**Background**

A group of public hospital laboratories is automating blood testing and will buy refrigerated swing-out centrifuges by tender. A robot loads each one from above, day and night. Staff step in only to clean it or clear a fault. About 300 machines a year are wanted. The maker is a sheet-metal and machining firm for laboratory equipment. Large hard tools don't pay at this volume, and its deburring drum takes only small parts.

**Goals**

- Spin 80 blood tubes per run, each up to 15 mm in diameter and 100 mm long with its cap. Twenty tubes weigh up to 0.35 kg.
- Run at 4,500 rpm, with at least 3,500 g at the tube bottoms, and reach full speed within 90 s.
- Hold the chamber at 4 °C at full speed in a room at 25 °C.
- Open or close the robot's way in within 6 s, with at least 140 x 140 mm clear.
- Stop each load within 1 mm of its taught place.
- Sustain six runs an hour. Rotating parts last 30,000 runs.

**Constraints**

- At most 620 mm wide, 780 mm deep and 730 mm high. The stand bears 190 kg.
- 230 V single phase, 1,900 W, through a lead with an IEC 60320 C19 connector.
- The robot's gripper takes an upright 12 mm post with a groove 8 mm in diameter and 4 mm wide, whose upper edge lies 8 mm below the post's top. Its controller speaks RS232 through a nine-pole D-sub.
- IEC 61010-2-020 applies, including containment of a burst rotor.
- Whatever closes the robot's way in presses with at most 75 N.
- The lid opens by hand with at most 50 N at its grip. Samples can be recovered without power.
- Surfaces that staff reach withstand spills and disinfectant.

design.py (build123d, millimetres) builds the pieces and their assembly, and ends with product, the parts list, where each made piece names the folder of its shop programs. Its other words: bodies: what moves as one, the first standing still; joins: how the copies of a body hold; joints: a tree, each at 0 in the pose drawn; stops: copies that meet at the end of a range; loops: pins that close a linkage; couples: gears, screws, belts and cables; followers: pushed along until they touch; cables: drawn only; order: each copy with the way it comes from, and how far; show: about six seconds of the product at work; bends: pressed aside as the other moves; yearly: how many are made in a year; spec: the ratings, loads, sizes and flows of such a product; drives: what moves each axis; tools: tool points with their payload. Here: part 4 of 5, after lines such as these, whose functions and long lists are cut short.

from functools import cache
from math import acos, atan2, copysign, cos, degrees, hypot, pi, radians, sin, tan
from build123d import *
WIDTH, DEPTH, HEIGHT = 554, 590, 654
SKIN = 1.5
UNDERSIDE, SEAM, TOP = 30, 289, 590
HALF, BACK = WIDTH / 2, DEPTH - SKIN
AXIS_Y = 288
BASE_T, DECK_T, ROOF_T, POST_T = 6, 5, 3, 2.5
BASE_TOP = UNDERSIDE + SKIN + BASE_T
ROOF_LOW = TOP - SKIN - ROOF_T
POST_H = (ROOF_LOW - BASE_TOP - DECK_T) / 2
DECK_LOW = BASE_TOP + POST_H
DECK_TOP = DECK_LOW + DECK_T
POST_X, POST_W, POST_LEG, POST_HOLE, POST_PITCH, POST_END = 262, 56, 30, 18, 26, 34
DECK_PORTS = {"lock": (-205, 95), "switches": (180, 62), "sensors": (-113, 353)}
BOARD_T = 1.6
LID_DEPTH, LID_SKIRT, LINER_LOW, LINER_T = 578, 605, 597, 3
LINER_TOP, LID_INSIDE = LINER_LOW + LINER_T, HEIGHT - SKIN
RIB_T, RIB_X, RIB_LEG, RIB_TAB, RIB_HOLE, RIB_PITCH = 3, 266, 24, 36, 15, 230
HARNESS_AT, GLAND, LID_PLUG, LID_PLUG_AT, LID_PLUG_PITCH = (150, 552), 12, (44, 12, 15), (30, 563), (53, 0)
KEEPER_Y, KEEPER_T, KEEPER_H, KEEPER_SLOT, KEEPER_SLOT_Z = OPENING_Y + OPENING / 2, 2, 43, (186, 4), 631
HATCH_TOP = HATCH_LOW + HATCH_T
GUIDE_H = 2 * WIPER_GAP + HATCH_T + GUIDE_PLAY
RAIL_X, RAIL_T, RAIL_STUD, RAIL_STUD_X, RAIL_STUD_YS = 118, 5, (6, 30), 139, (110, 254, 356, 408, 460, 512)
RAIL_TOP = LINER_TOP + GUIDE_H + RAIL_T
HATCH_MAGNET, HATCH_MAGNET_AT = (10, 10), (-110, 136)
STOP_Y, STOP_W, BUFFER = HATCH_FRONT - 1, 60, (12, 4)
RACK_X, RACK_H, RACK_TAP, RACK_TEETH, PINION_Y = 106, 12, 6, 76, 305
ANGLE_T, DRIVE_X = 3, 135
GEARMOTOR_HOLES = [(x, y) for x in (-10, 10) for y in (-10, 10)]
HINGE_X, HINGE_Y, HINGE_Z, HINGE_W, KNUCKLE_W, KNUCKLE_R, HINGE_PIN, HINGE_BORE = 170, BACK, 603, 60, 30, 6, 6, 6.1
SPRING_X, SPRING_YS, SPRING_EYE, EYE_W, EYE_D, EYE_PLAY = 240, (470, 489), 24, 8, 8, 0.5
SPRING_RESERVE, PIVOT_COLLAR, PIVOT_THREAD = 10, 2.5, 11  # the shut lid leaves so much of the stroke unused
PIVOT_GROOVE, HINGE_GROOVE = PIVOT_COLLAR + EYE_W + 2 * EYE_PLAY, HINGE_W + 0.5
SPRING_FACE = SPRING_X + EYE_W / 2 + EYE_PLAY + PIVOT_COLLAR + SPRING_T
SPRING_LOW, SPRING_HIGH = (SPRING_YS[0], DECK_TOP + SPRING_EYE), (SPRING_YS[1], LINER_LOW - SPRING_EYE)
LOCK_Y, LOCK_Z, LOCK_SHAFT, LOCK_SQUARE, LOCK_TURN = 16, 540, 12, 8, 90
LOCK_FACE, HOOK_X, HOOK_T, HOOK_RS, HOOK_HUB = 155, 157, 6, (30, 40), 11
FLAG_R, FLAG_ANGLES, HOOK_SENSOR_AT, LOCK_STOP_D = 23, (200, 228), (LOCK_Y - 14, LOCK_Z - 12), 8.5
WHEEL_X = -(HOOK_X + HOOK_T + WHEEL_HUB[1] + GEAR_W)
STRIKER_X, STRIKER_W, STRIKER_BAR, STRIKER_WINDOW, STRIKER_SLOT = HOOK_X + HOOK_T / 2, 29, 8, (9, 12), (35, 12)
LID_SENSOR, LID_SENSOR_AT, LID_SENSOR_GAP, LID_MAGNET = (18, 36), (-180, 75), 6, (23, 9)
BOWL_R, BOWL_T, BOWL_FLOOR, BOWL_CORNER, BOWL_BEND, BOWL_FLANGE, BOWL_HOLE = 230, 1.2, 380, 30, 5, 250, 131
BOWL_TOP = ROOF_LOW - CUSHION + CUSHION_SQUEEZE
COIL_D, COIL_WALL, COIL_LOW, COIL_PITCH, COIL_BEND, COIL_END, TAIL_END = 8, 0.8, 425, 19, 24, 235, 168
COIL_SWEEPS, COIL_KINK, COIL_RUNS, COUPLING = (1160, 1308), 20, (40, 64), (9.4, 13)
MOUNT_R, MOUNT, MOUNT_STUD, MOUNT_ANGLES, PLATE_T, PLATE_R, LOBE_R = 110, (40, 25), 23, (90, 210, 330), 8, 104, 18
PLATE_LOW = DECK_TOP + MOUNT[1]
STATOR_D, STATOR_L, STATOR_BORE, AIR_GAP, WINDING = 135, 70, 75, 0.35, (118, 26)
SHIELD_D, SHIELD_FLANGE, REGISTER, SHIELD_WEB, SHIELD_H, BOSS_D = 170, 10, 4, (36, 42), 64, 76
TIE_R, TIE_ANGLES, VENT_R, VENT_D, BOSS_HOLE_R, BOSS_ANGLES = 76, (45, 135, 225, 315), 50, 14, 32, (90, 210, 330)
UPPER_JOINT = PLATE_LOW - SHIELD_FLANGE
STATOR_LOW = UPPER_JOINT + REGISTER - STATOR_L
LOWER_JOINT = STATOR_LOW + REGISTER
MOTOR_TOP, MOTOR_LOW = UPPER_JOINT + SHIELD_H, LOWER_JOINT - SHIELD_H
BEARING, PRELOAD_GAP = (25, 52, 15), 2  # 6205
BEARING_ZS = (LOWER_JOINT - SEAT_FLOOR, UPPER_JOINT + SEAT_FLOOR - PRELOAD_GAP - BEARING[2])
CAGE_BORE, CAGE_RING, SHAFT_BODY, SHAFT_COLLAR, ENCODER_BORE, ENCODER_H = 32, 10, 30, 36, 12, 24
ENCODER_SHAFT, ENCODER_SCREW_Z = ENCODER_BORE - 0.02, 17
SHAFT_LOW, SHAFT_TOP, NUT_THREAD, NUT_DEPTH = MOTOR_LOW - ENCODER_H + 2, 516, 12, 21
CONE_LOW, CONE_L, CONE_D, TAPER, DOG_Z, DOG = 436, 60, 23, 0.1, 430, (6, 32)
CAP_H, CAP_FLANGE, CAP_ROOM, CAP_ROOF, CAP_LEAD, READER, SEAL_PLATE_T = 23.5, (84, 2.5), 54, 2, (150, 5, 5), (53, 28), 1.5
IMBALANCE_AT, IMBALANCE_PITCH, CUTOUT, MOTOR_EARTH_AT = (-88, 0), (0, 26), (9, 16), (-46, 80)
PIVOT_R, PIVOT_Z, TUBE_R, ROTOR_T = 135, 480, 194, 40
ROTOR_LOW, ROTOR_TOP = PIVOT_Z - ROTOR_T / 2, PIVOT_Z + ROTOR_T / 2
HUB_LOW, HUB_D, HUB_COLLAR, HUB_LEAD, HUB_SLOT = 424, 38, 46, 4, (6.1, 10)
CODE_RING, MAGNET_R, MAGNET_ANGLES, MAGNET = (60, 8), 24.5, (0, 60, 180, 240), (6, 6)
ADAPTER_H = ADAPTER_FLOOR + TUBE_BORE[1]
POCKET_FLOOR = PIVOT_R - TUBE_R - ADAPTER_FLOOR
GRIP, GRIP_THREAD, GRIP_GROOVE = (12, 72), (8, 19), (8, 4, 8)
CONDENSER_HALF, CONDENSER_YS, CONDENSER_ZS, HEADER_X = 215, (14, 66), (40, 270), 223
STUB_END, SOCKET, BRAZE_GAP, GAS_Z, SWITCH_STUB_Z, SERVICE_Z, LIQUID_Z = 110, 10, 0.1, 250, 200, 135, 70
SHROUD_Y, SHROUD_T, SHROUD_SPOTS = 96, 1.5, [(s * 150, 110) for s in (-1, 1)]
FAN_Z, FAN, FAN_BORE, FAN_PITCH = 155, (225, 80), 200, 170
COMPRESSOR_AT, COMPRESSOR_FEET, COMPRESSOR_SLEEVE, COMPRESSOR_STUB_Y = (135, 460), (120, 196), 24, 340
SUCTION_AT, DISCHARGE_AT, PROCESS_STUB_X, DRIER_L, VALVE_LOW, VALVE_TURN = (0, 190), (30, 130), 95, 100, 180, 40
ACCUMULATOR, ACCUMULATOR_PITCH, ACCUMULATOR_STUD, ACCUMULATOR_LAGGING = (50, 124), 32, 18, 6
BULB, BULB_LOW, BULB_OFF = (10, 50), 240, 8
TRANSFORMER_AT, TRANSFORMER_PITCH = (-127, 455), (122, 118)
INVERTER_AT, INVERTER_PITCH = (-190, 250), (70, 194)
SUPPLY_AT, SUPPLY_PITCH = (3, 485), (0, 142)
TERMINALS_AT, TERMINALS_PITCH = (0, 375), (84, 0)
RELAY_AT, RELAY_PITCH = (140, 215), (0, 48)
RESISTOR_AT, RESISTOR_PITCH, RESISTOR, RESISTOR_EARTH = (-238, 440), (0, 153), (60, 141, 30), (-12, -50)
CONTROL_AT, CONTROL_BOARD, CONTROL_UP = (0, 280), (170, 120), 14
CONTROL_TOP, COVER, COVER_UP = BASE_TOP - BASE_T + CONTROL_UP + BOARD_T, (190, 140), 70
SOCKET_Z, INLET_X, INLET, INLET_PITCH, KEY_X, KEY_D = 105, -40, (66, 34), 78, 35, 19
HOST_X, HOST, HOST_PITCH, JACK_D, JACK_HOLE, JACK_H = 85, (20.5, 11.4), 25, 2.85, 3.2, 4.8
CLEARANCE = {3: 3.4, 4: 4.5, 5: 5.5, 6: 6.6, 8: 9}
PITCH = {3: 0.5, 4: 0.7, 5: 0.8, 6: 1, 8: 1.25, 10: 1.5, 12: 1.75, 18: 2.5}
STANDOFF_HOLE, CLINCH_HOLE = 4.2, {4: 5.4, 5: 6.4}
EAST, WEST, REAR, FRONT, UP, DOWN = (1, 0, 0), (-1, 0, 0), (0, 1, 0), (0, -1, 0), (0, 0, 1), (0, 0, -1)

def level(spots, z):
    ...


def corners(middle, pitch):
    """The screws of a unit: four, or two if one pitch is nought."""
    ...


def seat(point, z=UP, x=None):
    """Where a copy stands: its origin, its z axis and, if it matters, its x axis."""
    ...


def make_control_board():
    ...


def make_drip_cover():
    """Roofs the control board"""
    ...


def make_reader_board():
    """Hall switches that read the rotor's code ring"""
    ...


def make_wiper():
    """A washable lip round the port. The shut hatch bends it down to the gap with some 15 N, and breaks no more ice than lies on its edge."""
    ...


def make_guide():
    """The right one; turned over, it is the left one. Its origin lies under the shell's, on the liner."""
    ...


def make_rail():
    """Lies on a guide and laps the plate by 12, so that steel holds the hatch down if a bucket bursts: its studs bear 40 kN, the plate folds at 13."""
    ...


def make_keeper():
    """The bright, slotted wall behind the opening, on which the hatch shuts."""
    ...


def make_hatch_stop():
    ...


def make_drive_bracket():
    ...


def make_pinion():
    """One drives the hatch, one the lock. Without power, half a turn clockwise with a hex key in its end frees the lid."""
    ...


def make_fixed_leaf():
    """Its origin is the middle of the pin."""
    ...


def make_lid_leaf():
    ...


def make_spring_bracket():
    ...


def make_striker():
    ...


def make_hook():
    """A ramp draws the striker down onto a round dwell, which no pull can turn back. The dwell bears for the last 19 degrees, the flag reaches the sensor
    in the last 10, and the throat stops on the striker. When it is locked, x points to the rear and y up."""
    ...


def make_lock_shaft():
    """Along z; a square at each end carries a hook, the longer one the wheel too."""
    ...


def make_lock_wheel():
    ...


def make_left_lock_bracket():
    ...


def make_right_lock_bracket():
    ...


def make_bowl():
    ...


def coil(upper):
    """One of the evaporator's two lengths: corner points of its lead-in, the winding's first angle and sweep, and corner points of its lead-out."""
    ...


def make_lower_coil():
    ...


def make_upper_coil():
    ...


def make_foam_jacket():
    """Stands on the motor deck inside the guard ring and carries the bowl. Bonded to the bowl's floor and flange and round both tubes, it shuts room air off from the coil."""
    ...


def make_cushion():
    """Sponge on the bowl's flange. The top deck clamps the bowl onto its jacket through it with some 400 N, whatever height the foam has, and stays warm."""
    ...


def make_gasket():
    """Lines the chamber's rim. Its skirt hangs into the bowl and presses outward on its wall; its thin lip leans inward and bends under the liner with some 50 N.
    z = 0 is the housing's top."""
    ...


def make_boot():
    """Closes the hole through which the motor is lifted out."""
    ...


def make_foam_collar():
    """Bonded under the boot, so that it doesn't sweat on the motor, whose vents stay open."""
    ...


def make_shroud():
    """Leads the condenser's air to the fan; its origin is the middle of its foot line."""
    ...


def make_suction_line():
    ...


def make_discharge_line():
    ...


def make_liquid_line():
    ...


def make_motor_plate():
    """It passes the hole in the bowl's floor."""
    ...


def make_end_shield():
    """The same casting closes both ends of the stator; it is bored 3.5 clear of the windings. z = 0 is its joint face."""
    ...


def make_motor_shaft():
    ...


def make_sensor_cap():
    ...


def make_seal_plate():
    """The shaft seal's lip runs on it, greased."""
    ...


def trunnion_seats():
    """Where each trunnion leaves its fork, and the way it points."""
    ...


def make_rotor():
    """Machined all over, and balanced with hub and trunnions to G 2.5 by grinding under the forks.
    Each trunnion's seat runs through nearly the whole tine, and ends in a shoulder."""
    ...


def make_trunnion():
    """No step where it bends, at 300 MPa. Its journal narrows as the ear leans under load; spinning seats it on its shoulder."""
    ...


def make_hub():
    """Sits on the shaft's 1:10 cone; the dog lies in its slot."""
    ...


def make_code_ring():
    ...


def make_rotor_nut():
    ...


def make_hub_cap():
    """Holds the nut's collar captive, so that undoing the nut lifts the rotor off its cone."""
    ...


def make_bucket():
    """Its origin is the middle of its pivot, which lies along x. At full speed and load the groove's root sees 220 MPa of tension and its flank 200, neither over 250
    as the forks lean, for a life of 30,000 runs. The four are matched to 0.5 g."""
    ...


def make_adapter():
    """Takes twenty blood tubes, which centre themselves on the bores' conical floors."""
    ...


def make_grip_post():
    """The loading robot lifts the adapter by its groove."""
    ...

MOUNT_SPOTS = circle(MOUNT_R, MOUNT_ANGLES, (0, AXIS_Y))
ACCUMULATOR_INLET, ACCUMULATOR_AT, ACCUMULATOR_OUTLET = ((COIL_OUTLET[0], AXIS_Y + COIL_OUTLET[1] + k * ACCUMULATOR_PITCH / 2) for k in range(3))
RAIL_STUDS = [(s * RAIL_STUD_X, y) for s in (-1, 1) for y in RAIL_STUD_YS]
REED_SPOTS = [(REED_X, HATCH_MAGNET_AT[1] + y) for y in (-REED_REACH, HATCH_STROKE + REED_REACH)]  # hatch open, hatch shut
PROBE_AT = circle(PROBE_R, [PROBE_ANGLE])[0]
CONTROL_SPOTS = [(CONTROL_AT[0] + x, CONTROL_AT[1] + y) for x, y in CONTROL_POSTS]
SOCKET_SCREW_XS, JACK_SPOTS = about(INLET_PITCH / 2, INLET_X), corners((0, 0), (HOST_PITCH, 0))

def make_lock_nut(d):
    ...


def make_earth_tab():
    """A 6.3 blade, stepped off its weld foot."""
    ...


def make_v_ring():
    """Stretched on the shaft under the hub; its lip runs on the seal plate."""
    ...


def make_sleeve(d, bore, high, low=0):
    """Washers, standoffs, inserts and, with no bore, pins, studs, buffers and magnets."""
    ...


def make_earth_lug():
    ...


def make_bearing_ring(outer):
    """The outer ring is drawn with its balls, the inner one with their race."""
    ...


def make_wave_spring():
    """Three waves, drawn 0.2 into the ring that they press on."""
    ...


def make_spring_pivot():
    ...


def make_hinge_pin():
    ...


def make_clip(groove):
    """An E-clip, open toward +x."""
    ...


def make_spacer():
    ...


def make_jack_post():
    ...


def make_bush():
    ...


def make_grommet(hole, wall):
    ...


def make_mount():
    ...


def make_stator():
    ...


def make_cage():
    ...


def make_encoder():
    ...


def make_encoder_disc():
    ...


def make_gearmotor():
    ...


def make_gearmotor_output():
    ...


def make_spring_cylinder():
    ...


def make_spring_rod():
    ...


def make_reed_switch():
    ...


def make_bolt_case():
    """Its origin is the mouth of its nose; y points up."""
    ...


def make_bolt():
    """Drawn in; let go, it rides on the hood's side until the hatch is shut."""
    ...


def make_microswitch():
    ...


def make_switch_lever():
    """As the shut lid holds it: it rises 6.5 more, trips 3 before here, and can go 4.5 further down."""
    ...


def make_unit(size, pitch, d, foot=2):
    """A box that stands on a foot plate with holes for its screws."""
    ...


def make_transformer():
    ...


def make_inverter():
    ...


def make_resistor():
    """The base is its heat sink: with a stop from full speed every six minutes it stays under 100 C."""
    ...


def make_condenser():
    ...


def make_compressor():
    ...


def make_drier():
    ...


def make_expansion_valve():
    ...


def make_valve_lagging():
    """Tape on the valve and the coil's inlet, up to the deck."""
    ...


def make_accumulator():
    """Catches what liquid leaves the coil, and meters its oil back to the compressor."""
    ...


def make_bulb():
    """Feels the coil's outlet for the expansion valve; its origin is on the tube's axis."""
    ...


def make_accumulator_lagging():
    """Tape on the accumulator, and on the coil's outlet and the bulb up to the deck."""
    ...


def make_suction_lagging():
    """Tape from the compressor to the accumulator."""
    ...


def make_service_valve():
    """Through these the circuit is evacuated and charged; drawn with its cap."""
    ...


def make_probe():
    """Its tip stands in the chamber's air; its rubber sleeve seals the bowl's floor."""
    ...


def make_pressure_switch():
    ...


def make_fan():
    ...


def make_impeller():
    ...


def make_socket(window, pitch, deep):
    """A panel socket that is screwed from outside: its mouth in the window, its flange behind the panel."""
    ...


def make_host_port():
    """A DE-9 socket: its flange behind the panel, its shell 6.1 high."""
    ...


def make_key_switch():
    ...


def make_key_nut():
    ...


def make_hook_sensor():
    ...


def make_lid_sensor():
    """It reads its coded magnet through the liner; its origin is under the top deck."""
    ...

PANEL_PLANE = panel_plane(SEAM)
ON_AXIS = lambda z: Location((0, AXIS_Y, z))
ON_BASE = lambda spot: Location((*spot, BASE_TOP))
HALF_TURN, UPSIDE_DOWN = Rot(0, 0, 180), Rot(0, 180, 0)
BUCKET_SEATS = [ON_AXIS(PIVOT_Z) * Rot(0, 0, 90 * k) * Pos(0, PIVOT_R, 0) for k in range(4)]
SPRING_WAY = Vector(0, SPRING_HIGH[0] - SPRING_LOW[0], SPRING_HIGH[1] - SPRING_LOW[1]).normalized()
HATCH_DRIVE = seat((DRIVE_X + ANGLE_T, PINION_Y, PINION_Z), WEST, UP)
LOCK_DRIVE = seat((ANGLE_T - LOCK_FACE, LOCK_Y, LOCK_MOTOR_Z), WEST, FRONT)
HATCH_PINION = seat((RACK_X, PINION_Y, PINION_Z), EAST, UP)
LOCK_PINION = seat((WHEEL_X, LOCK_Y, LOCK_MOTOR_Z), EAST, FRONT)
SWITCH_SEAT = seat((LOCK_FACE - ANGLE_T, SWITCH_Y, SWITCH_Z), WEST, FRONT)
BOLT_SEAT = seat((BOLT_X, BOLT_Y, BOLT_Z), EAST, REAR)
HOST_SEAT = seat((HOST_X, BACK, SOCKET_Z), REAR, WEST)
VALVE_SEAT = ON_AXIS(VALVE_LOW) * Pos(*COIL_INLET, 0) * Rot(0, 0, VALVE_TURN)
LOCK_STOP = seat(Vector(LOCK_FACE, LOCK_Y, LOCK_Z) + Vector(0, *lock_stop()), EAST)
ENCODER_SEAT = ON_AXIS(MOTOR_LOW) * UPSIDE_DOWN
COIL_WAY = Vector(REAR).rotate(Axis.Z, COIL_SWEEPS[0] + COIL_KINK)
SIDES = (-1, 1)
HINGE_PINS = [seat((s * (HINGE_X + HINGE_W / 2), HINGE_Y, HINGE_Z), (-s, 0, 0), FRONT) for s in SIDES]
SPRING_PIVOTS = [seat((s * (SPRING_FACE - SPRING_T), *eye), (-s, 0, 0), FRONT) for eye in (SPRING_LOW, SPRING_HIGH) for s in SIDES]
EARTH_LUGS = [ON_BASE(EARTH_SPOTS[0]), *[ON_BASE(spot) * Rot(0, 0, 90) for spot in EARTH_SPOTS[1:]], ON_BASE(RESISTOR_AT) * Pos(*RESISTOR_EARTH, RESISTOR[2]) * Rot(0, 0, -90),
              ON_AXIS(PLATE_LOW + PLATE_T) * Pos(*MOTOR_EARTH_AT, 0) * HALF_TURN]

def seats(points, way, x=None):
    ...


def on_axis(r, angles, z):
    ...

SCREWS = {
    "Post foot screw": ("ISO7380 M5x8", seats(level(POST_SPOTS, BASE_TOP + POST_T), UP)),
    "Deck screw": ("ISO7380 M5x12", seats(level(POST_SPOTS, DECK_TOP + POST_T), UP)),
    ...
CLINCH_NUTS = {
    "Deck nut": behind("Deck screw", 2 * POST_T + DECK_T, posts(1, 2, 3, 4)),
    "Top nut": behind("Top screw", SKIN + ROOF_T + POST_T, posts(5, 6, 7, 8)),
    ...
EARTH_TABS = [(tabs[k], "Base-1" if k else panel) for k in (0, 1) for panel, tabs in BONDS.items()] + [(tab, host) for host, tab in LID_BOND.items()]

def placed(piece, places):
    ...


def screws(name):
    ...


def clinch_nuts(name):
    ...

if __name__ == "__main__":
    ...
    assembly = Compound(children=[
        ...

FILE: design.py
        Pos(*HATCH_MAGNET_AT, HATCH_TOP) * make_sleeve(HATCH_MAGNET[0], 0, HATCH_MAGNET[1]),  # Hatch magnet-1
        Pos(0, AXIS_Y + PIVOT_R, LINER_TOP) * make_wiper(),  # Hatch wiper-1
        *placed(make_guide(), [Pos(0, 0, LINER_TOP + GUIDE_H) * UPSIDE_DOWN, Pos(0, 0, LINER_TOP)]),  # Hatch guide
        *placed(make_rail(), [Pos(0, 0, RAIL_TOP) * UPSIDE_DOWN, Pos(0, 0, RAIL_TOP - RAIL_T)]),  # Hatch rail
        *placed(make_sleeve(RAIL_STUD[0], 0, RAIL_STUD[1]), seats(level(RAIL_STUDS, LINER_LOW), UP)),  # Rail stud
        *placed(make_lock_nut(RAIL_STUD[0]), seats(level(RAIL_STUDS, RAIL_TOP), UP, REAR)),  # Rail nut
        *placed(make_reed_switch(), seats(level(REED_SPOTS, RAIL_TOP), UP, EAST)),  # Reed switch
        BOLT_SEAT * make_bolt_case(),  # Bolt solenoid-1
        BOLT_SEAT * make_bolt(),  # Hatch bolt-1
        Pos(0, KEEPER_Y, LINER_TOP) * make_keeper(),  # Hatch keeper-1
        Pos(0, STOP_Y, LINER_TOP) * HALF_TURN * make_hatch_stop(),  # Hatch stop-1
        seat((0, STOP_Y, HATCH_TOP + 12), FRONT) * make_sleeve(BUFFER[0], 0, 0, -BUFFER[1]),  # Hatch buffer-1
        seat((DRIVE_X, PINION_Y, LINER_TOP), UP, FRONT) * make_drive_bracket(),  # Drive bracket-1
        *placed(make_gearmotor(), [HATCH_DRIVE, LOCK_DRIVE]),  # Gear motor
        *placed(make_gearmotor_output(), [HATCH_DRIVE, LOCK_DRIVE]),  # Gear motor output
        *placed(make_pinion(), [HATCH_PINION, LOCK_PINION]),  # Pinion
        *placed(make_fixed_leaf(), [Pos(s * HINGE_X, HINGE_Y, HINGE_Z) for s in SIDES]),  # Fixed leaf
        *placed(make_lid_leaf(), [Pos(s * HINGE_X, HINGE_Y, HINGE_Z) for s in SIDES]),  # Lid leaf
        *placed(make_hinge_pin(), HINGE_PINS),  # Hinge pin
        *placed(make_clip(5), [pin * Pos(0, 0, HINGE_GROOVE) for pin in HINGE_PINS]),  # Hinge clip
        *placed(make_spring_bracket(), [seat((s * SPRING_FACE, y, z), (0, 0, up), (0, s * up, 0)) for y, z, up in zip(SPRING_YS, (DECK_TOP, LINER_LOW), (1, -1)) for s in SIDES]),  # Spring bracket
        *placed(make_spring_cylinder(), seats([(s * SPRING_X, *SPRING_HIGH) for s in SIDES], -SPRING_WAY, EAST)),  # Gas spring cylinder
        *placed(make_spring_rod(), seats([(s * SPRING_X, *SPRING_LOW) for s in SIDES], SPRING_WAY, EAST)),  # Gas spring rod
        *placed(make_spring_pivot(), SPRING_PIVOTS),  # Spring pivot
        *placed(make_clip(6), [pivot * Pos(0, 0, PIVOT_GROOVE) for pivot in SPRING_PIVOTS]),  # Spring clip
        *placed(make_lock_nut(6), [seat((s * SPRING_FACE, *eye), (s, 0, 0)) for eye in (SPRING_LOW, SPRING_HIGH) for s in SIDES]),  # Spring pivot nut
        *placed(make_striker(), [Pos(s * STRIKER_X, LOCK_Y - ANGLE_T / 2, LINER_LOW) * UPSIDE_DOWN for s in SIDES]),  # Striker
        Pos(-LOCK_FACE, LOCK_Y, LOCK_Z) * make_left_lock_bracket(),  # Left lock bracket-1
        Pos(LOCK_FACE, LOCK_Y, LOCK_Z) * make_right_lock_bracket(),  # Right lock bracket-1
        *placed(make_bush(), [seat((s * LOCK_FACE, LOCK_Y, LOCK_Z), (s, 0, 0)) for s in SIDES]),  # Lock bush
        seat((0, LOCK_Y, LOCK_Z), EAST, REAR) * make_lock_shaft(),  # Lock shaft-1
        *placed(make_hook(), seats([(x, LOCK_Y, LOCK_Z) for x in (-HOOK_X - HOOK_T, HOOK_X)], EAST, DOWN)),  # Lock hook
        seat((WHEEL_X, LOCK_Y, LOCK_Z), EAST, REAR) * make_lock_wheel(),  # Lock wheel-1
        *placed(make_sleeve(15, 5.3, 1.2), [seat((WHEEL_X, LOCK_Y, LOCK_Z), WEST), seat((HOOK_X + HOOK_T, LOCK_Y, LOCK_Z), EAST)]),  # Lock washer
        SWITCH_SEAT * make_microswitch(),  # Lid switch-1
        SWITCH_SEAT * make_switch_lever(),  # Lid switch lever-1
        seat((LOCK_FACE, *HOOK_SENSOR_AT), EAST, REAR) * make_hook_sensor(),  # Hook sensor-1
        Pos(*LID_SENSOR_AT, ROOF_LOW) * make_lid_sensor(),  # Lid sensor-1
        Pos(*LID_SENSOR_AT, LINER_TOP) * make_sleeve(LID_MAGNET[0], CLEARANCE[3], LID_MAGNET[1]),  # Lid magnet-1
        LOCK_STOP * Pos(0, 0, -ANGLE_T) * UPSIDE_DOWN * make_lock_nut(5),  # Lock stop nut-1
        ON_AXIS(BOWL_FLOOR) * make_bowl(),  # Bowl-1
        ON_AXIS(0) * make_lower_coil(),  # Lower coil-1
        ON_AXIS(0) * make_upper_coil(),  # Upper coil-1
        ON_AXIS(0) * seat(coil(True)[0][0], COIL_WAY) * make_sleeve(COUPLING[0], COIL_D + BRAZE_GAP, COUPLING[1] / 2, -COUPLING[1] / 2),  # Coil coupling-1
        ON_AXIS(DECK_TOP) * make_foam_jacket(),  # Foam jacket-1
        ON_AXIS(BOWL_FLOOR) * Pos(*PROBE_AT, 0) * make_probe(),  # Chamber probe-1
        ON_AXIS(BOWL_TOP) * make_cushion(),  # Rim cushion-1
        ON_AXIS(TOP) * make_gasket(),  # Rim gasket-1
        ON_AXIS(BOWL_FLOOR) * make_boot(),  # Motor boot-1
        ON_AXIS(BOWL_FLOOR) * make_foam_collar(),  # Foam collar-1
        ON_BASE((0, 0)) * make_condenser(),  # Condenser-1
        ON_BASE((0, SHROUD_Y)) * make_shroud(),  # Fan shroud-1
        seat((0, SHROUD_Y, FAN_Z), REAR, EAST) * make_fan(),  # Fan-1
        seat((0, SHROUD_Y, FAN_Z), REAR, EAST) * make_impeller(),  # Fan impeller-1
        ON_BASE(COMPRESSOR_AT) * make_compressor(),  # Compressor-1
        seat((HEADER_X, STUB_END - SOCKET, LIQUID_Z), REAR) * make_drier(),  # Drier-1
        seat((HEADER_X, STUB_END - SOCKET, SWITCH_STUB_Z), REAR) * make_pressure_switch(),  # Pressure switch-1
        seat((COMPRESSOR_AT[0] + PROCESS_STUB_X - SOCKET, COMPRESSOR_AT[1], SERVICE_Z), EAST) * make_service_valve(),  # Service valve-1
        seat((HEADER_X, STUB_END - SOCKET, SERVICE_Z), REAR) * make_service_valve(),  # Service valve-2
        VALVE_SEAT * make_expansion_valve(),  # Expansion valve-1
        VALVE_SEAT * make_valve_lagging(),  # Valve lagging-1
        Pos(*ACCUMULATOR_INLET, BULB_LOW) * make_bulb(),  # Valve bulb-1
        ON_BASE(ACCUMULATOR_AT) * make_accumulator(),  # Accumulator-1
        seat((*ACCUMULATOR_AT, BASE_TOP - BASE_T), DOWN) * make_lock_nut(8),  # Accumulator nut-1
        ON_BASE(ACCUMULATOR_AT) * make_accumulator_lagging(),  # Accumulator lagging-1
        Location() * make_suction_lagging(),  # Suction lagging-1
        Location() * make_suction_line(),  # Suction line-1
        Location() * make_discharge_line(),  # Discharge line-1
        Location() * make_liquid_line(),  # Liquid line-1
        *placed(make_mount(), seats(level(MOUNT_SPOTS, DECK_TOP), UP)),  # Motor mount
        *placed(make_lock_nut(8), seats(level(MOUNT_SPOTS, DECK_LOW), DOWN)),  # Mount nut
        ON_AXIS(PLATE_LOW) * make_motor_plate(),  # Motor plate-1
        *placed(make_end_shield(), [ON_AXIS(UPPER_JOINT), ON_AXIS(LOWER_JOINT) * UPSIDE_DOWN]),  # End shield
        ON_AXIS(STATOR_LOW) * make_stator(),  # Motor stator-1
        seat((-VENT_R, AXIS_Y, LOWER_JOINT - SHIELD_WEB[1]), DOWN) * make_grommet(VENT_D, SHIELD_WEB[1] - SHIELD_WEB[0]),  # Motor grommet-1
        ON_AXIS(STATOR_LOW - WINDING[1]) * Pos(0, -VENT_R, 0) * make_sleeve(CUTOUT[0], 0, 0, -CUTOUT[1]),  # Winding switch-1
        ON_AXIS(STATOR_LOW) * make_cage(),  # Motor cage-1
        ON_AXIS(SHAFT_LOW) * make_motor_shaft(),  # Motor shaft-1
        *placed(make_bearing_ring(False), map(ON_AXIS, BEARING_ZS)),  # Bearing inner ring
        *placed(make_bearing_ring(True), map(ON_AXIS, BEARING_ZS)),  # Bearing outer ring
        ON_AXIS(BEARING_ZS[1] + BEARING[2]) * make_wave_spring(),  # Wave spring-1
        *placed(make_lock_nut(6), seats(on_axis(TIE_R, TIE_ANGLES, LOWER_JOINT - SHIELD_FLANGE), DOWN)),  # Tie nut
        ENCODER_SEAT * make_encoder(),  # Encoder-1
        ENCODER_SEAT * make_encoder_disc(),  # Encoder disc-1
        ON_AXIS(PLATE_LOW + PLATE_T) * Pos(*IMBALANCE_AT, 0) * make_unit((16, 18, 9), IMBALANCE_PITCH, 3),  # Imbalance sensor-1
        ON_AXIS(MOTOR_TOP) * make_sensor_cap(),  # Sensor cap-1
        ON_AXIS(MOTOR_TOP + CAP_H - CAP_ROOF) * UPSIDE_DOWN * make_reader_board(),  # Reader board-1
        ON_AXIS(MOTOR_TOP + CAP_H) * make_seal_plate(),  # Seal plate-1
        ON_AXIS(MOTOR_TOP + CAP_H + SEAL_PLATE_T) * make_v_ring(),  # Shaft seal-1
        seat((0, AXIS_Y - DOG[1] / 2, DOG_Z), REAR) * make_sleeve(DOG[0], 0, DOG[1]),  # Drive dog-1
        ON_AXIS(PIVOT_Z) * make_rotor(),  # Rotor-1
        *placed(make_trunnion(), [ON_AXIS(PIVOT_Z) * seat(start, way) for start, way in trunnion_seats()]),  # Trunnion
        ON_AXIS(HUB_LOW) * make_hub(),  # Hub-1
        ON_AXIS(HUB_LOW) * make_code_ring(),  # Code ring-1
        *placed(make_sleeve(MAGNET[0], 0, MAGNET[1]), seats(on_axis(MAGNET_R, MAGNET_ANGLES, HUB_LOW), UP)),  # Code magnet
        ON_AXIS(ROTOR_TOP) * make_rotor_nut(),  # Rotor nut-1
        ON_AXIS(ROTOR_TOP) * make_hub_cap(),  # Hub cap-1
        *placed(make_bucket(), BUCKET_SEATS),  # Bucket
        *placed(make_adapter(), [s * Pos(0, 0, POCKET_FLOOR) for s in BUCKET_SEATS]),  # Adapter
        *placed(make_grip_post(), [s * Pos(0, 0, POCKET_FLOOR + ADAPTER_H) for s in BUCKET_SEATS]),  # Grip post
        ON_BASE(TRANSFORMER_AT) * make_transformer(),  # Transformer-1
        ON_BASE(INVERTER_AT) * make_inverter(),  # Inverter-1
        ON_BASE(SUPPLY_AT) * make_unit((97, 129, 30), SUPPLY_PITCH, 4),  # Power supply-1
        ON_BASE(TERMINALS_AT) * make_unit((72, 24, 22), TERMINALS_PITCH, 4),  # Terminal block-1
        ON_BASE(RELAY_AT) * make_unit((45, 36, 28), RELAY_PITCH, 4),  # Cooling relay-1
        *placed(make_earth_lug(), EARTH_LUGS),  # Earth lug
        *placed(make_earth_tab(), [tab for tab, _ in EARTH_TABS]),  # Earth tab
        *placed(make_sleeve(STANDOFF_HOLE, 3, CONTROL_UP), seats(level(CONTROL_SPOTS, BASE_TOP - BASE_T), UP)),  # Control standoff
        Pos(*CONTROL_AT, CONTROL_TOP - BOARD_T) * make_control_board(),  # Control board-1
        *placed(make_spacer(), seats(level(CONTROL_SPOTS[:4], CONTROL_TOP), UP)),  # Cover spacer
        Pos(*CONTROL_AT, CONTROL_TOP + COVER_UP) * make_drip_cover(),  # Drip cover-1
        ON_BASE(RESISTOR_AT) * make_resistor(),  # Brake resistor-1
        seat((INLET_X, BACK, SOCKET_Z), REAR, EAST) * make_socket(INLET, INLET_PITCH, 55),  # Mains inlet-1
        HOST_SEAT * make_host_port(),  # Host port-1
        *placed(make_jack_post(), [HOST_SEAT * Pos(*p, SKIN) for p in JACK_SPOTS]),  # Jack post
        seat((KEY_X, DEPTH, SOCKET_Z), REAR, EAST) * make_key_switch(),  # Key switch-1
        seat((KEY_X, BACK, SOCKET_Z), FRONT, EAST) * make_key_nut(),  # Key switch nut-1
        *screws("Post foot screw"),  # Post foot screw
        *screws("Deck screw"),  # Deck screw
        *screws("Top screw"),  # Top screw
        *screws("Side screw"),  # Side screw
        *screws("Grille screw"),  # Grille screw
        *screws("Rear screw"),  # Rear screw
        *screws("Socket screw"),  # Socket screw
        *screws("Fascia screw"),  # Fascia screw
        *screws("Panel board screw"),  # Panel board screw
        *screws("Knob screw"),  # Knob screw
        *screws("Unit screw"),  # Unit screw
        *screws("Condenser screw"),  # Condenser screw
        *screws("Shroud screw"),  # Shroud screw
        *screws("Fan screw"),  # Fan screw
        *screws("Transformer screw"),  # Transformer screw
        *screws("Compressor screw"),  # Compressor screw
        *screws("Earth screw"),  # Earth screw
        *screws("Control board screw"),  # Control board screw
        *screws("Drip cover screw"),  # Drip cover screw
        *screws("Tie bolt"),  # Tie bolt
        *screws("Mount screw"),  # Mount screw
        *screws("Encoder screw"),  # Encoder screw
        *screws("Encoder set screw"),  # Encoder set screw
        *screws("Imbalance screw"),  # Imbalance screw
        *screws("Sensor cap screw"),  # Sensor cap screw
        *screws("Hub cap screw"),  # Hub cap screw
        *screws("Lock bolt"),  # Lock bolt
        *screws("Lock stop"),  # Lock stop
        *screws("Lock motor screw"),  # Lock motor screw
        *screws("Lock shaft screw"),  # Lock shaft screw
        *screws("Switch screw"),  # Switch screw
        *screws("Pinion screw"),  # Pinion screw
        *screws("Hatch motor screw"),  # Hatch motor screw
        *screws("Drive bracket screw"),  # Drive bracket screw
        *screws("Keeper screw"),  # Keeper screw
        *screws("Lid plug screw"),  # Lid plug screw
        *screws("Lid magnet screw"),  # Lid magnet screw
        *screws("Reed screw"),  # Reed screw
        *screws("Bolt screw"),  # Bolt screw
        *screws("Rack screw"),  # Rack screw
        *screws("Liner screw"),  # Liner screw
        *screws("Striker screw"),  # Striker screw
        *screws("Handle screw"),  # Handle screw
        *screws("Lid leaf screw"),  # Lid leaf screw
        *screws("Fixed leaf screw"),  # Fixed leaf screw
        *screws("Spring deck screw"),  # Spring deck screw
        *screws("Spring lid screw"),  # Spring lid screw
        *clinch_nuts("Deck nut"),  # Deck nut
        *clinch_nuts("Top nut"),  # Top nut
        *clinch_nuts("Rear nut"),  # Rear nut
        *clinch_nuts("Lock bracket nut"),  # Lock bracket nut
        *clinch_nuts("Fixed leaf nut"),  # Fixed leaf nut
        *clinch_nuts("Lid leaf nut"),  # Lid leaf nut
        *clinch_nuts("Striker nut"),  # Striker nut
        *clinch_nuts("Rib nut"),  # Rib nut
    ])


# Made pieces: material and finish
GREY, SILVER, BLUE, TEAL = "#dcdde0 paint", "#cfd2d8 paint", "#86b4c4 plastic", "#27708f plastic"
STEEL, SHEET, STAINLESS, HARD_STAINLESS, ALUMINIUM, ACETAL = "mild steel S235", "steel DC01", "stainless steel 304", "stainless steel 420", "aluminium 6061-T6", "acetal (POM)"
MADE = {
    "Base": (STEEL, "dark grey paint"), "Post": (STEEL, "dark grey paint"), "Motor deck": (STEEL, "dark grey paint"), "Guard ring": ("steel S355", "dark grey paint"),
    "Top deck": (STEEL, "zinc steel"), "Right side": (SHEET, SILVER), "Left side": (SHEET, SILVER), "Grille": (SHEET, SILVER), "Rear panel": (SHEET, SILVER),
    "Housing": (SHEET, GREY), "Fascia": ("ABS V0", BLUE), "Upper lug": ("ABS", "grey plastic"), "Lower lug": ("ABS", "grey plastic"),
    "Panel plate": ("aluminium 5052-H32", "aluminium"), "Panel foil": ("PET", TEAL), "Key mat": ("silicone", BLUE), "Knob": (ALUMINIUM, "#235f7a paint"),
    "Panel board": ("FR4", "green plastic"), "Control board": ("FR4", "green plastic"), "Reader board": ("FR4", "green plastic"),
    "Lid shell": (SHEET, GREY), "Lid liner": (STAINLESS, "stainless steel"), "Left rib": (STEEL, GREY), "Right rib": (STEEL, GREY), "Lid pad": ("foam", "dark grey foam"),
    "Hatch surround": ("ABS", "#2a2a30 plastic"), "Sight window": ("PC", "clear"), "Handle bar": (ALUMINIUM, "aluminium"), "Handle bracket": ("PA6-GF30", "black plastic"),
    "Hatch plate": (STAINLESS, "stainless steel"), "Hatch hood": (STAINLESS, "stainless steel"), "Hatch core": ("foam", "dark grey foam"), "Hatch rack": ("steel C45", "blackened steel"),
    "Hatch wiper": ("rubber EPDM", "black rubber"), "Hatch guide": (ACETAL, "black plastic"), "Hatch keeper": (STAINLESS, "stainless steel"), "Hatch stop": (STAINLESS, "stainless steel"),
    "Drive bracket": (STEEL, "zinc steel"), "Pinion": ("steel C45", "blackened steel"), "Fixed leaf": (STEEL, "zinc steel"), "Lid leaf": (STEEL, "zinc steel"),
    "Spring bracket": (STEEL, "zinc steel"), "Striker": (STAINLESS, "stainless steel"), "Left lock bracket": (STEEL, "zinc steel"), "Right lock bracket": (STEEL, "zinc steel"),
    "Lock shaft": ("free-cutting steel 11SMnPb30", "zinc steel"), "Lock hook": ("steel C45", "blackened steel"), "Lock wheel": ("steel C45", "blackened steel"),
    "Bowl": (STAINLESS, "stainless steel"), "Lower coil": ("copper", "copper"), "Upper coil": ("copper", "copper"), "Foam jacket": ("foam", "#d9c98a foam"), "Rim gasket": ("rubber EPDM", "black rubber"),
    "Motor boot": ("rubber EPDM", "black rubber"), "Fan shroud": ("galvanised steel DX51D", "zinc steel"), "Suction line": ("copper", "copper"),
    "Discharge line": ("copper", "copper"), "Liquid line": ("copper", "copper"), "Hatch rail": (STAINLESS, "stainless steel"),
    "Motor plate": (STEEL, "zinc steel"), "End shield": ("aluminium A356", "aluminium"), "Motor shaft": (HARD_STAINLESS, "stainless steel"), "Sensor cap": ("PA6", "black plastic"),
    "Rotor": (HARD_STAINLESS, "stainless steel"),
    "Trunnion": (HARD_STAINLESS, "stainless steel"), "Hub": (HARD_STAINLESS, "stainless steel"), "Code ring": (ALUMINIUM, "aluminium"),
    "Rotor nut": (STAINLESS, "stainless steel"), "Hub cap": (ALUMINIUM, "#3fa5a0 anodised aluminium"), "Bucket": ("aluminium 7075-T6", "#1c1c1e anodised aluminium"),
    "Adapter": (ACETAL, "#c9c9c9 plastic"), "Grip post": (ACETAL, "black plastic"),

    "Hatch edge": ("rubber EPDM", "black rubber"), "Lid lining": ("ABS", "grey plastic"), "Foam collar": ("foam", "dark grey foam"), "Seal plate": (STAINLESS, "stainless steel"),
    "Drip cover": ("galvanised steel DX51D", "zinc steel"), "Display window": ("PET", "clear"),
}


def thread(d, start, end, male=False, pitch=None):
    return {"male": male, "d": d, "pitch": pitch or PITCH[d], "from": list(start), "to": list(end)}


def threads_down(spots, d, depth):
    return [thread(d, (x, y, 0), (x, y, -depth)) for x, y in spots]


def unit(name, material, finish, grams, *threads, **more):
    return {"bought": name, "material": material, "finish": finish, "grams": grams, **({"threads": list(threads)} if threads else {}), **more}


MOTOR = "frameless three-phase induction motor 230 V 1.5 kW, stator and cage rotor"
GEAR_UNIT = "planetary gear motor 24 V 15 W, 100:1, 40 rpm, 1.2 N m, with suppression capacitors"
GAS_SPRING, FAN_UNIT = "gas spring 8/18 with eyes, 220 N, stroke 140, 365 long", "axial fan 200 mm with external rotor motor 230 V 60 W"
ENCODER, KNOB_UNIT, KEY_UNIT = "optical hollow shaft encoder 1024 lines 5 V", "rotary encoder EC11 with detents", "key switch, three positions, 24 V"
MICROSWITCH, SOLENOID = "miniature microswitch with long lever 24 V 5 A", "solenoid bolt 24 V 10 W, locked by its spring, stroke 12, 1 kN across, with monitoring contact"
TAPE, JACK_THREAD = "self-adhesive closed-cell insulating tape 50 x 3", 25.4 / 40  # UNC 4-40
BOUGHT = {
    "Foot": unit("levelling foot M10 x 44", "steel", "black rubber", 90, thread(10, (0, 0, 23), (0, 0, 50), True)),
    "Foot nut": {"bought": "ISO4035 M10"}, "Panel nut": {"bought": "ISO4032 M3"}, "Surround nut": {"bought": "ISO4032 M4"},
    "Tie nut": {"bought": "ISO7040 M6"}, "Spring pivot nut": {"bought": "ISO7040 M6"}, "Mount nut": {"bought": "ISO7040 M8"}, "Lock stop nut": {"bought": "ISO7040 M5"},
    "Rail stud": {"bought": "STUD M6x30"}, "Rail nut": {"bought": "ISO7040 M6"}, "Accumulator nut": {"bought": "ISO7040 M8"},
    "Deck grommet": unit("cable grommet for a 24 hole in 5 mm", "rubber", "black rubber", 4),
    "Motor grommet": unit("cable grommet for a 14 hole in 6 mm", "rubber", "black rubber", 1),
    "Roof grommet": unit("cable grommet for a 24 hole in 4.5 mm", "rubber", "black rubber", 4), "Harness gland": {"bought": "GLAND M12"},
    "Lid plug": unit("pluggable terminal block 24 V, ten poles", "PA6", "green plastic", 20),
    "Shaft seal": unit("V-ring 22 A", "rubber NBR", "black rubber", 2),
    "Lug insert": {"bought": "INSERT M4x8"}, "Lug peg": {"bought": "ISO2338 5x14"}, "Handle nut": {"bought": "ISO4032 M4"},
    "Panel stud": {"bought": "STUD M3x10"}, "Panel standoff": {"bought": "STANDOFF M3x12"}, "Control standoff": {"bought": "STANDOFF M3x14"},
    "Display": unit("LCD module, one line of 32 characters, 5 V, backlit", "glass", "#dfe0b0 plastic", 60),
    "Knob encoder": unit(KNOB_UNIT, "steel", "steel", 3), "Knob shaft": unit(KNOB_UNIT, "aluminium", "aluminium", 1),
    "Surround stud": unit("spot weld screw M4 x 8 on a tab", "steel", "copper", 2, thread(4, (0, 0, 1), (0, 0, 8), True)),
    "Earth tab": unit("spot weld earth tab, 6.3 blade", "steel", "steel", 2),
    "Hatch magnet": {"bought": "MAGNET 10x10"}, "Code magnet": {"bought": "MAGNET 6x6"}, "Hatch buffer": {"bought": "FOOT 12x4"}, "Lid buffer": {"bought": "FOOT 20x7"},
    "Reed switch": unit("reed switch 24 V with slotted flange", "PA6", "black plastic", 4),
    "Bolt solenoid": unit(SOLENOID, "steel", "zinc steel", 290), "Hatch bolt": unit(SOLENOID, STAINLESS, "stainless steel", 28),
    "Gear motor": unit(GEAR_UNIT, "steel", "steel", 310, *threads_down(GEARMOTOR_HOLES, 3, 7)), "Gear motor output": unit(GEAR_UNIT, "steel", "steel", 15),
    "Hinge pin": unit("pin with head and clip groove 6 x 63.5", "steel", "zinc steel", 15), "Hinge clip": {"bought": "DIN6799 5"}, "Spring clip": {"bought": "DIN6799 6"},
    "Drive dog": unit("centre grooved pin ISO 8742 6 x 32", STAINLESS, "stainless steel", 7),
    "Gas spring cylinder": unit(GAS_SPRING, "steel", "black paint", 150), "Gas spring rod": unit(GAS_SPRING, "steel", "chrome", 85),
    "Spring pivot": unit("gas spring pivot stud 8 with clip groove, M6", "steel", "zinc steel", 9, thread(6, (0, 0, 0), (0, 0, -PIVOT_THREAD), True)),
    "Lock bush": unit("flanged plain bush 12 x 14 x 6", ACETAL, "grey plastic", 1), "Lock washer": unit("large washer ISO 7093 M5", "steel", "zinc steel", 1.5),
    "Lid switch": unit(MICROSWITCH, "PBT-GF30", "black plastic", 6), "Lid switch lever": unit(MICROSWITCH, STAINLESS, "stainless steel", 1),
    "Hook sensor": unit("inductive proximity switch M8 x 1, 24 V 0.2 A PNP, with lock nut", STAINLESS, "stainless steel", 12, thread(8, (0, 0, -ANGLE_T), (0, 0, 1), True, 1)),
    "Lid sensor": unit("coded magnetic safety switch M18 x 1, 24 V 0.1 A, surely on within 8 and off beyond 18, with lock nut", "PBT-GF30", "grey plastic", 30,
                       thread(LID_SENSOR[0], (0, 0, 0), (0, 0, LINER_TOP - LID_SENSOR_GAP - ROOF_LOW), True, 1)),
    "Lid magnet": unit("coded magnet 23 x 9 for a safety switch", "PBT-GF30", "grey plastic", 10),
    "Rim cushion": unit("self-adhesive soft closed-cell EPDM sponge strip 10 x 10, 1.55 m", "foam", "black foam", 20),
    "Chamber probe": unit("air temperature probe NTC 10k in a sealing sleeve", STAINLESS, "stainless steel", 5),
    "Condenser": unit("finned tube condenser 430 x 230 x 52, 1.2 kW", "copper", "black paint", 3600),
    "Fan": unit(FAN_UNIT, "aluminium", "black paint", 1400, *[thread(4, (x, y, 0), (x, y, 12)) for x, y in corners((0, 0), (FAN_PITCH,) * 2)]),
    "Fan impeller": unit(FAN_UNIT, "steel", "black paint", 600),
    "Compressor": unit("hermetic compressor R452A 230 V 550 W with grommets, starter and overload protector", "steel", "black paint", 12500),
    "Coil coupling": unit("brazing coupling 8 mm", "copper", "copper", 2), "Drier": unit("filter drier 6 mm, brazed", "copper", "copper", 70),
    "Expansion valve": unit("thermostatic expansion valve R452A 0.7 kW with pressure limit (MOP), brazed", "brass", "brass", 160),
    "Valve bulb": unit("sensing bulb of the expansion valve, with its strap clip", "copper", "copper", 25),
    "Accumulator": unit("suction accumulator 0.22 l with oil return and stud M8, brazed", "steel", "black paint", 420, thread(8, (0, 0, 0), (0, 0, -ACCUMULATOR_STUD), True)),
    "Pressure switch": unit("high pressure switch 28 bar, brazed", "brass", "brass", 40),
    "Service valve": unit("Schrader service valve 1/4 SAE with cap and 6 mm tail, brazed", "brass", "brass", 25),
    "Suction lagging": unit(f"{TAPE}, 2.5 m", "foam", "black foam", 25), "Valve lagging": unit(f"{TAPE}, 0.6 m", "foam", "black foam", 6),
    "Accumulator lagging": unit(f"{TAPE}, 1.8 m", "foam", "black foam", 18),
    "Motor mount": unit("rubber mount 40 x 25, M8 x 23 stud and M8 bush", "steel", "black rubber", 85, thread(8, (0, 0, 0), (0, 0, -MOUNT_STUD), True), thread(8, (0, 0, MOUNT[1]), (0, 0, MOUNT[1] - 11))),
    "Motor stator": unit(MOTOR, "steel", "copper", 6200), "Motor cage": unit(MOTOR, "steel", "steel", 1900),
    "Bearing inner ring": {"bought": "BEARING 6205"}, "Bearing outer ring": {"bought": "BEARING 6205"},
    "Wave spring": unit("wave spring for a 52 bearing, free height 3.5, 200 N at 2", "spring steel", "blackened steel", 2.6, flexible=True),
    "Encoder": unit(ENCODER, "aluminium", "black plastic", 90), "Encoder disc": unit(ENCODER, "aluminium", "aluminium", 15, thread(3, (0, 10.4, ENCODER_SCREW_Z), (0, ENCODER_BORE / 2, ENCODER_SCREW_Z))),
    "Winding switch": unit("insulated thermal switch 140 C, 24 V", "PBT-GF30", "white plastic", 3),
    "Imbalance sensor": unit("acceleration sensor 5 V for imbalance", "PA6", "black plastic", 8),
    "Transformer": unit("matching transformer 200-240 V to 230 V 2000 VA with thermal fuse", "steel", "dark grey paint", 15000),
    "Inverter": unit("closed-loop vector inverter 230 V 1.5 kW with power factor correction, brake chopper, encoder input, position control, two-channel safe stop, safe slow speed, "
                     "standstill contact and RS485", "aluminium", "grey plastic", 1700),
    "Cover spacer": unit("hexagon spacer M3 x 70, male and female", "steel", "zinc steel", 14, thread(3, (0, 0, 0), (0, 0, -6), True), thread(3, (0, 0, COVER_UP), (0, 0, COVER_UP - 8))),
    "Power supply": unit("enclosed power supply 230 V to 24 V 4.5 A", "aluminium", "aluminium", 350),
    "Terminal block": unit("covered terminal block 250 V 20 A, eight poles", "PA6", "white plastic", 50),
    "Cooling relay": unit("solid state relay 230 V 25 A, 24 V input", "PBT-GF30", "black plastic", 90),
    "Earth lug": unit("ring cable lug M5", "copper", "brass", 1),
    "Brake resistor": unit("aluminium clad brake resistor 100 ohm 200 W with thermal switch and earth thread", "aluminium", "aluminium", 520,
                           thread(5, (*RESISTOR_EARTH, RESISTOR[2]), (*RESISTOR_EARTH, RESISTOR[2] - 9))),
    "Mains inlet": unit("mains inlet IEC C20 250 V 16 A with switch, fuses and filter", "PA6", "black plastic", 120, *threads_down(corners((0, 0), (INLET_PITCH, 0)), 3, 6)),
    "Host port": unit("D-sub socket, nine poles, RS232", "steel", "steel", 10, *[thread(JACK_D, (x, y, 0), (x, y, -6), False, JACK_THREAD) for x, y in JACK_SPOTS]),
    "Jack post": unit("D-sub jack post UNC 4-40", "brass", "chrome", 1, thread(JACK_D, (0, 0, 0), (0, 0, -6), True, JACK_THREAD)),
    "Key switch": unit(KEY_UNIT, "zinc", "chrome", 35, thread(KEY_D, (0, 0, 0), (0, 0, -12), True, 1)),
    "Key switch nut": unit("panel nut M19 x 1", "brass", "chrome", 4, thread(KEY_D, (0, 0, 0), (0, 0, 3), False, 1)),
    **{name: {"bought": size} for name, (size, _) in SCREWS.items()},
    **{name: {"bought": f"CLINCH M{d}"} for name, (d, _, _) in CLINCH_NUTS.items()},
}
PIECES = {**{name: {"folder": name.lower().replace(" ", "_"), "material": material, "finish": finish} for name, (material, finish) in MADE.items()}, **BOUGHT}
for name in ("Top screw", "Fascia screw"):
    PIECES[name]["finish"] = "stainless steel"
for name in ("Rail stud", "Lid leaf nut", "Striker nut"):  # the hardened kind, made for stainless sheet such as the liner
    PIECES[name].update(material=HARD_STAINLESS, finish="stainless steel")
PIECES["Motor shaft"]["threads"] = [thread(NUT_THREAD, (0, 0, CONE_LOW + CONE_L + 4 - SHAFT_LOW), (0, 0, SHAFT_TOP - SHAFT_LOW), True)]
PIECES["Rotor nut"]["threads"] = [thread(NUT_THREAD, (0, 0, 0), (0, 0, NUT_DEPTH))]
PIECES["Grip post"]["threads"] = [thread(GRIP_THREAD[0], (0, 0, -3), (0, 0, -GRIP_THREAD[1]), True)]
PIECES["Adapter"]["threads"] = [thread(GRIP_THREAD[0], (0, 0, ADAPTER_H), (0, 0, ADAPTER_H - GRIP_THREAD[1] - 3))]
PIECES["Lid liner"]["threads"] = [thread(GLAND, (*HARNESS_AT, LINER_T), (*HARNESS_AT, 0), False, 1.5)]


def copies(name, last=None, first=1):
    return [f"{name}-{k}" for k in range(first, (last or (len(SCREWS[name][1]) if name in SCREWS else 1)) + 1)]


def each(*names):
    return [copy for name in names for copy in copies(name)]


def put(names, way, travel, **more):
    return {"put": each(names) if isinstance(names, str) else names, "from": [round(v, 6) for v in way], "travel": travel, **more}


def drive_in(name):
    """The steps that put in a set of screws, those that point alike together."""
    size, places = SCREWS[name]
    ways = {}
    for copy, place in zip(copies(name), places):
        ways.setdefault(tuple(round(v, 6) + 0 for v in Plane(place).z_dir), []).append(copy)
    return [put(names, way, int(size.split("x")[1]) + 2) for way, names in ways.items()]


def into_posts(name):
    """Screws that go into the posts' open sides."""
    return [{"put": copies(name, first + 3, first), "path": [[0, 0, 14], [-s * POST_LEG, 0, 0], [0, 0, POST_H]]} for first, s in zip((1, 5), SIDES)]


def start(*names):
    return {"put": list(names)}


def group(name, steps, way, travel, **more):
    return [{"group": name, "steps": steps}, put([f"@{name}"], way, travel, **more)]


def joined(names, to, how):
    return [[name, other, how] for name, other in zip(names, [to] * len(names) if isinstance(to, str) else to)]


# What is pressed or welded into a sheet piece before it goes in: (copy, its seat, the piece)
NUTS_IN = [(f"{name}-{k}", place, host) for name, (_, places, hosts) in CLINCH_NUTS.items() for k, (place, host) in enumerate(zip(places, hosts), 1)]
TABS_ON = [(f"Earth tab-{k}", tab, host) for k, (tab, host) in enumerate(EARTH_TABS, 1)]


def fitted(host, *open_side):
    """Starts with a sheet piece and gives it its nuts and tabs; in a channel they come through the open side."""
    way_off = lambda place: [round(3 * v, 6) for v in Plane(place).z_dir]
    return [start(host), *[{"put": [copy], "path": [way_off(place), *open_side]} for copy, place, on in NUTS_IN + TABS_ON if on == host]]


def ready(host, way, travel, *open_side):
    return group(host.lower(), fitted(host, *open_side), way, travel)


def stand_posts(first):
    return [step for k in range(4) for step in ready(f"Post-{first + k}", UP, 10, [-SIDES[k // 2] * POST_LEG, 0, 0])]


OUT, IN = tuple(PANEL_PLANE.z_dir), tuple(-PANEL_PLANE.z_dir)
MOTOR_STEPS = [
    start("Motor shaft-1"), put("Motor cage", DOWN, 170),
    put(["Bearing inner ring-1", "Bearing outer ring-1"], DOWN, 50), put(["Bearing inner ring-2", "Bearing outer ring-2"], UP, 155),
    *group("lower shield", [start("End shield-2"), put("Motor grommet", DOWN, 12)], DOWN, 100),
    *group("stator", [start("Motor stator-1"), put("Winding switch", DOWN, 5)], UP, 305),
    put("Wave spring", UP, 140), put(["End shield-1"], UP, 195), put("Motor plate", UP, 185),
    *drive_in("Tie bolt"), put(copies("Tie nut", 4), DOWN, 15), put(["Encoder-1", "Encoder disc-1"], DOWN, 30), *drive_in("Encoder screw"),
    put("Encoder set screw", REAR, 24), put(["Imbalance sensor-1", "Earth lug-5"], UP, 20), *drive_in("Imbalance screw"), put(["Earth screw-5"], UP, 10)]
COIL_TWIST = {"at": list(Vector(0, AXIS_Y) + COIL_WAY * (coil(True)[0][0].dot(COIL_WAY) + COUPLING[1] / 4)), "axis": list(UP), "angle": 2}  # twisted into the coupling
COIL_STEPS = [start("Lower coil-1"), put("Coil coupling", COIL_WAY, 7), put("Upper coil", UP, 400, turn=COIL_TWIST)]
CHAMBER_STEPS = [start("Bowl-1"), *group("evaporator", COIL_STEPS, DOWN, 200), put("Foam jacket", DOWN, 420), put("Chamber probe", UP, 30), put("Rim cushion", UP, 10)]
LOCK_STEPS = [
    *fitted("Top deck-1"), put("Lid sensor", DOWN, 15),
    *group("lock drive", [*fitted("Left lock bracket-1"), put(["Lock bush-1"], WEST, 10), put(["Gear motor-2", "Gear motor output-2"], EAST, 35), *drive_in("Lock motor screw")], DOWN, 20),
    *group("lock switches", [*fitted("Right lock bracket-1"), put(["Lock bush-2"], EAST, 10), put(each("Lid switch", "Lid switch lever"), WEST, 10),
                             *drive_in("Switch screw"), *drive_in("Lock stop"), put("Lock stop nut", WEST, 10)], DOWN, 20),
    *drive_in("Lock bolt"), put("Hook sensor", WEST, 10), put("Lock shaft", WEST, 355), put(["Lock hook-1"], WEST, 35), put(["Lock hook-2"], EAST, 10), put("Lock wheel", WEST, 30),
    put(["Lock washer-1"], WEST, 5), put(["Lock washer-2"], EAST, 5), *drive_in("Lock shaft screw"), put(["Pinion-2"], WEST, 30), put(["Pinion screw-2"], FRONT, 8)]
PANEL_STEPS = [
    start("Panel plate-1"), put(copies("Panel stud", 4) + copies("Panel standoff", 6), OUT, 15), put("Panel foil", OUT, 5), put("Display window", IN, 12), put("Key mat", IN, 15),
    *group("panel board", [start("Panel board-1"), put("Display", OUT, 10), put(["Knob encoder-1", "Knob shaft-1"], OUT, 10)], IN, 30),
    *drive_in("Panel board screw"), put("Knob", OUT, 15), *drive_in("Knob screw")]
FASCIA_STEPS = [
    start("Fascia-1"),
    *[step for k in (1, 2) for step in group(f"upper lug {k}", [start(f"Upper lug-{k}"), put([f"Lug insert-{k}"], UP, 10)], REAR, 50)],
    *[step for k in (1, 2) for step in group(f"lower lug {k}", [start(f"Lower lug-{k}"), put([f"Lug peg-{k}"], UP, 12)], REAR, 20)],
    *group("control panel", PANEL_STEPS, OUT, 20), put(copies("Panel nut", 4), IN, 8)]
HANDLE_STEPS = [start("Handle bar-1"), put(["Handle bracket-1"], WEST, 20), put(["Handle bracket-2"], EAST, 20)]
SHELL_STEPS = [
    start("Lid shell-1"), *ready("Left rib-1", DOWN, 55, [RIB_LEG, 0, 0]), *ready("Right rib-1", DOWN, 55, [-RIB_LEG, 0, 0]),
    put(copies("Surround stud", 4), DOWN, 10), put("Hatch surround", DOWN, 55), put(copies("Surround nut", 4), DOWN, 8),
    put(["Sight window-1"], DOWN, 10), *group("handle", HANDLE_STEPS, FRONT, 10),
    *[{"put": copies("Handle screw", first + 1, first), "path": [[0, 14, 0], [-s * 40, 0, 0], [0, 0, -60]]} for first, s in zip((1, 3), SIDES)],
    *[{"put": copies("Handle nut", first + 1, first), "path": [[0, -6, 0], [s * 60, 0, 0]]} for first, s in zip((1, 3), SIDES)]]
HATCH_STEPS = [start("Hatch plate-1"), put("Hatch hood", UP, 10), put("Hatch core", REAR, 220), put("Hatch edge", REAR, 10),
               put("Hatch rack", UP, 10), *drive_in("Rack screw"), put("Hatch magnet", UP, 10)]


def spring_seats(first, way):
    """Two brackets with their pivots."""
    steps = lambda k, s: [start(f"Spring bracket-{k}"), put([f"Spring pivot-{k}"], (-s, 0, 0), 14), put([f"Spring pivot nut-{k}"], (s, 0, 0), 10)]
    return [step for k, s in enumerate(SIDES, first) for step in group(f"spring seat {k}", steps(k, s), way, 10)]


def spring_steps(k, s):
    """The hinged lid is held open, and the spring goes onto its pivots at its free length, from the open back; drawn with the lid shut"""
    aside, out = [-s * 23, 0, 0], [0, 150, 0]
    return [{"put": [f"Gas spring cylinder-{k}", f"Gas spring rod-{k}"], "path": [aside, out]}, {"put": [f"Spring clip-{k}", f"Spring clip-{k + 2}"], "path": [[0, 20, 0], aside, out]}]


LID_STEPS = [
    *fitted("Lid liner-1"), put(copies("Rail stud", len(RAIL_STUDS)), DOWN, 35), put("Hatch wiper", UP, 5),
    put(["Sight window-2", *copies("Lid buffer", 2)], DOWN, 5), put("Lid pad", DOWN, 15), put("Lid lining", DOWN, 5),
    put(["Harness gland-2", "Lid plug-1", "Lid magnet-1"], UP, 10), *drive_in("Lid plug screw"), *drive_in("Lid magnet screw"),
    *group("hatch", HATCH_STEPS + [put(["Hatch guide-1"], WEST, 10), put(["Hatch guide-2"], EAST, 10)], UP, 55),
    put(copies("Hatch rail", 2), UP, 25), put(copies("Rail nut", len(RAIL_STUDS)), UP, 15),
    put(copies("Reed switch", 2), UP, 10), *drive_in("Reed screw"), put(each("Bolt solenoid", "Hatch bolt"), UP, 45), *drive_in("Bolt screw"),
    *group("hatch drive", [start("Drive bracket-1"), put(["Gear motor-1", "Gear motor output-1"], EAST, 35), *drive_in("Hatch motor screw"),
                           put(["Pinion-1"], WEST, 25), put(["Pinion screw-1"], UP, 8)], UP, 55), *drive_in("Drive bracket screw"),
    put("Hatch keeper", UP, 10), *group("hatch stop", [start("Hatch stop-1"), put("Hatch buffer", REAR, 5)], UP, 35), *drive_in("Keeper screw"),
    *spring_seats(3, DOWN), *drive_in("Spring lid screw"), put(copies("Lid leaf", 2), REAR, 10), *drive_in("Lid leaf screw"),
    put(copies("Striker", 2), DOWN, 10), *drive_in("Striker screw"), *group("lid shell", SHELL_STEPS, UP, 60), *drive_in("Liner screw")]
ROTOR_STEPS = [
    start("Rotor-1"), *[put([f"Trunnion-{k + 1}"], way, 30) for k, (_, way) in enumerate(trunnion_seats())], put("Hub", DOWN, 40),
    put("Code ring", DOWN, 10), put(copies("Code magnet", 4), DOWN, 5), put("Rotor nut", UP, 10), put("Hub cap", UP, 50), *drive_in("Hub cap screw")]
REAR_STEPS = [*fitted("Rear panel-1"), put(["Mains inlet-1", "Host port-1"], FRONT, 10), *drive_in("Socket screw"), put(copies("Jack post", 2), REAR, 8),
              put("Key switch", REAR, 30), put("Key switch nut", FRONT, 25)]
LAGGINGS = each("Accumulator lagging", "Suction lagging", "Valve lagging")
ORDER = [
    *fitted("Base-1"), put(copies("Control standoff", 6), DOWN, 15),
    *[step for k in range(1, 5) for step in group(f"foot {k}", [start(f"Foot-{k}"), put([f"Foot nut-{k}"], UP, 25)], DOWN, 20)],
    *stand_posts(1), *into_posts("Post foot screw"),
    put(["Transformer-1", "Inverter-1", "Power supply-1", "Terminal block-1", "Cooling relay-1", "Brake resistor-1", "Accumulator-1"], UP, 20), put("Accumulator nut", DOWN, 15),
    *drive_in("Transformer screw"), *drive_in("Unit screw"), put(copies("Earth lug", 4), UP, 10), put(copies("Earth screw", 4), UP, 10),
    *group("condenser", [start("Condenser-1"), put(["Drier-1", "Pressure switch-1", "Service valve-2", "Discharge line-1"], REAR, 15), put("Liquid line", REAR, 15), put("Expansion valve", UP, 15)], UP, 280),
    *drive_in("Condenser screw"), put("Suction line", UP, 15), put("Compressor", REAR, 15), *drive_in("Compressor screw"), put("Service valve", EAST, 15),
    *group("fan", [start("Fan shroud-1"), put(["Fan-1", "Fan impeller-1"], REAR, 10), *drive_in("Fan screw")], UP, 280), *drive_in("Shroud screw"),
    put("Control board", UP, 10), *drive_in("Control board screw"), put(copies("Cover spacer", 4), UP, 8), put("Drip cover", UP, 10), *drive_in("Drip cover screw"),
    *group("deck", [*fitted("Motor deck-1"), put("Guard ring", UP, 10), put(copies("Motor mount", 3), UP, 25), put(copies("Mount nut", 3), DOWN, 20),
                    *spring_seats(1, UP), *drive_in("Spring deck screw")], UP, 40),
    *stand_posts(5), *into_posts("Deck screw"), put([*copies("Deck grommet", len(DECK_PORTS)), "Harness gland-1"], UP, 10),
    *group("chamber", CHAMBER_STEPS, UP, 420), {"put": ["Valve bulb-1"], "path": [[-8, 0, 0], [0, ACCUMULATOR_PITCH / 2, 0], [80, 0, 0]]},
    *[{"put": [name], "in_place": "wound"} for name in LAGGINGS],
    *group("motor", MOTOR_STEPS, UP, 420), *drive_in("Mount screw"),
    *group("top deck", LOCK_STEPS, UP, 100), *ready("Housing-1", UP, 310), *drive_in("Top screw"), put(each("Rim gasket", "Roof grommet"), UP, 10),
    *group("boot", [start("Motor boot-1"), put("Foam collar", DOWN, 60)], UP, 240),
    *group("sensor cap", [start("Sensor cap-1"), put("Reader board", DOWN, 25)], UP, 200), put("Seal plate", UP, 110), *drive_in("Sensor cap screw"),
    put("Shaft seal", UP, 100), put("Drive dog", FRONT, 35),
    *group("rotor", ROTOR_STEPS, UP, 180), put(copies("Bucket", 4), UP, 190),
    *[step for k in range(1, 5) for step in group(f"adapter {k}", [start(f"Adapter-{k}"), put([f"Grip post-{k}"], UP, 16)], UP, 185)],
    {"group": "fascia", "steps": FASCIA_STEPS}, {"put": ["@fascia"], "path": [[0, 0, -6], [0, -40, 0]]}, *drive_in("Fascia screw"),
    {"group": "grille", "steps": fitted("Grille-1")}, {"put": ["@grille"], "path": [[0, 0, -10], [0, -50, 0]]}, *drive_in("Grille screw"),
    *group("lid", LID_STEPS, UP, 60), put(copies("Fixed leaf", 2), REAR, 20), *drive_in("Fixed leaf screw"),
    put(["Hinge pin-1"], WEST, 66), put(["Hinge pin-2"], EAST, 66), put(copies("Hinge clip", 2), REAR, 12),
    *[step for k, s in enumerate(SIDES, 1) for step in spring_steps(k, s)],
    *ready("Right side-1", EAST, 50), *ready("Left side-1", WEST, 50), *drive_in("Side screw"),
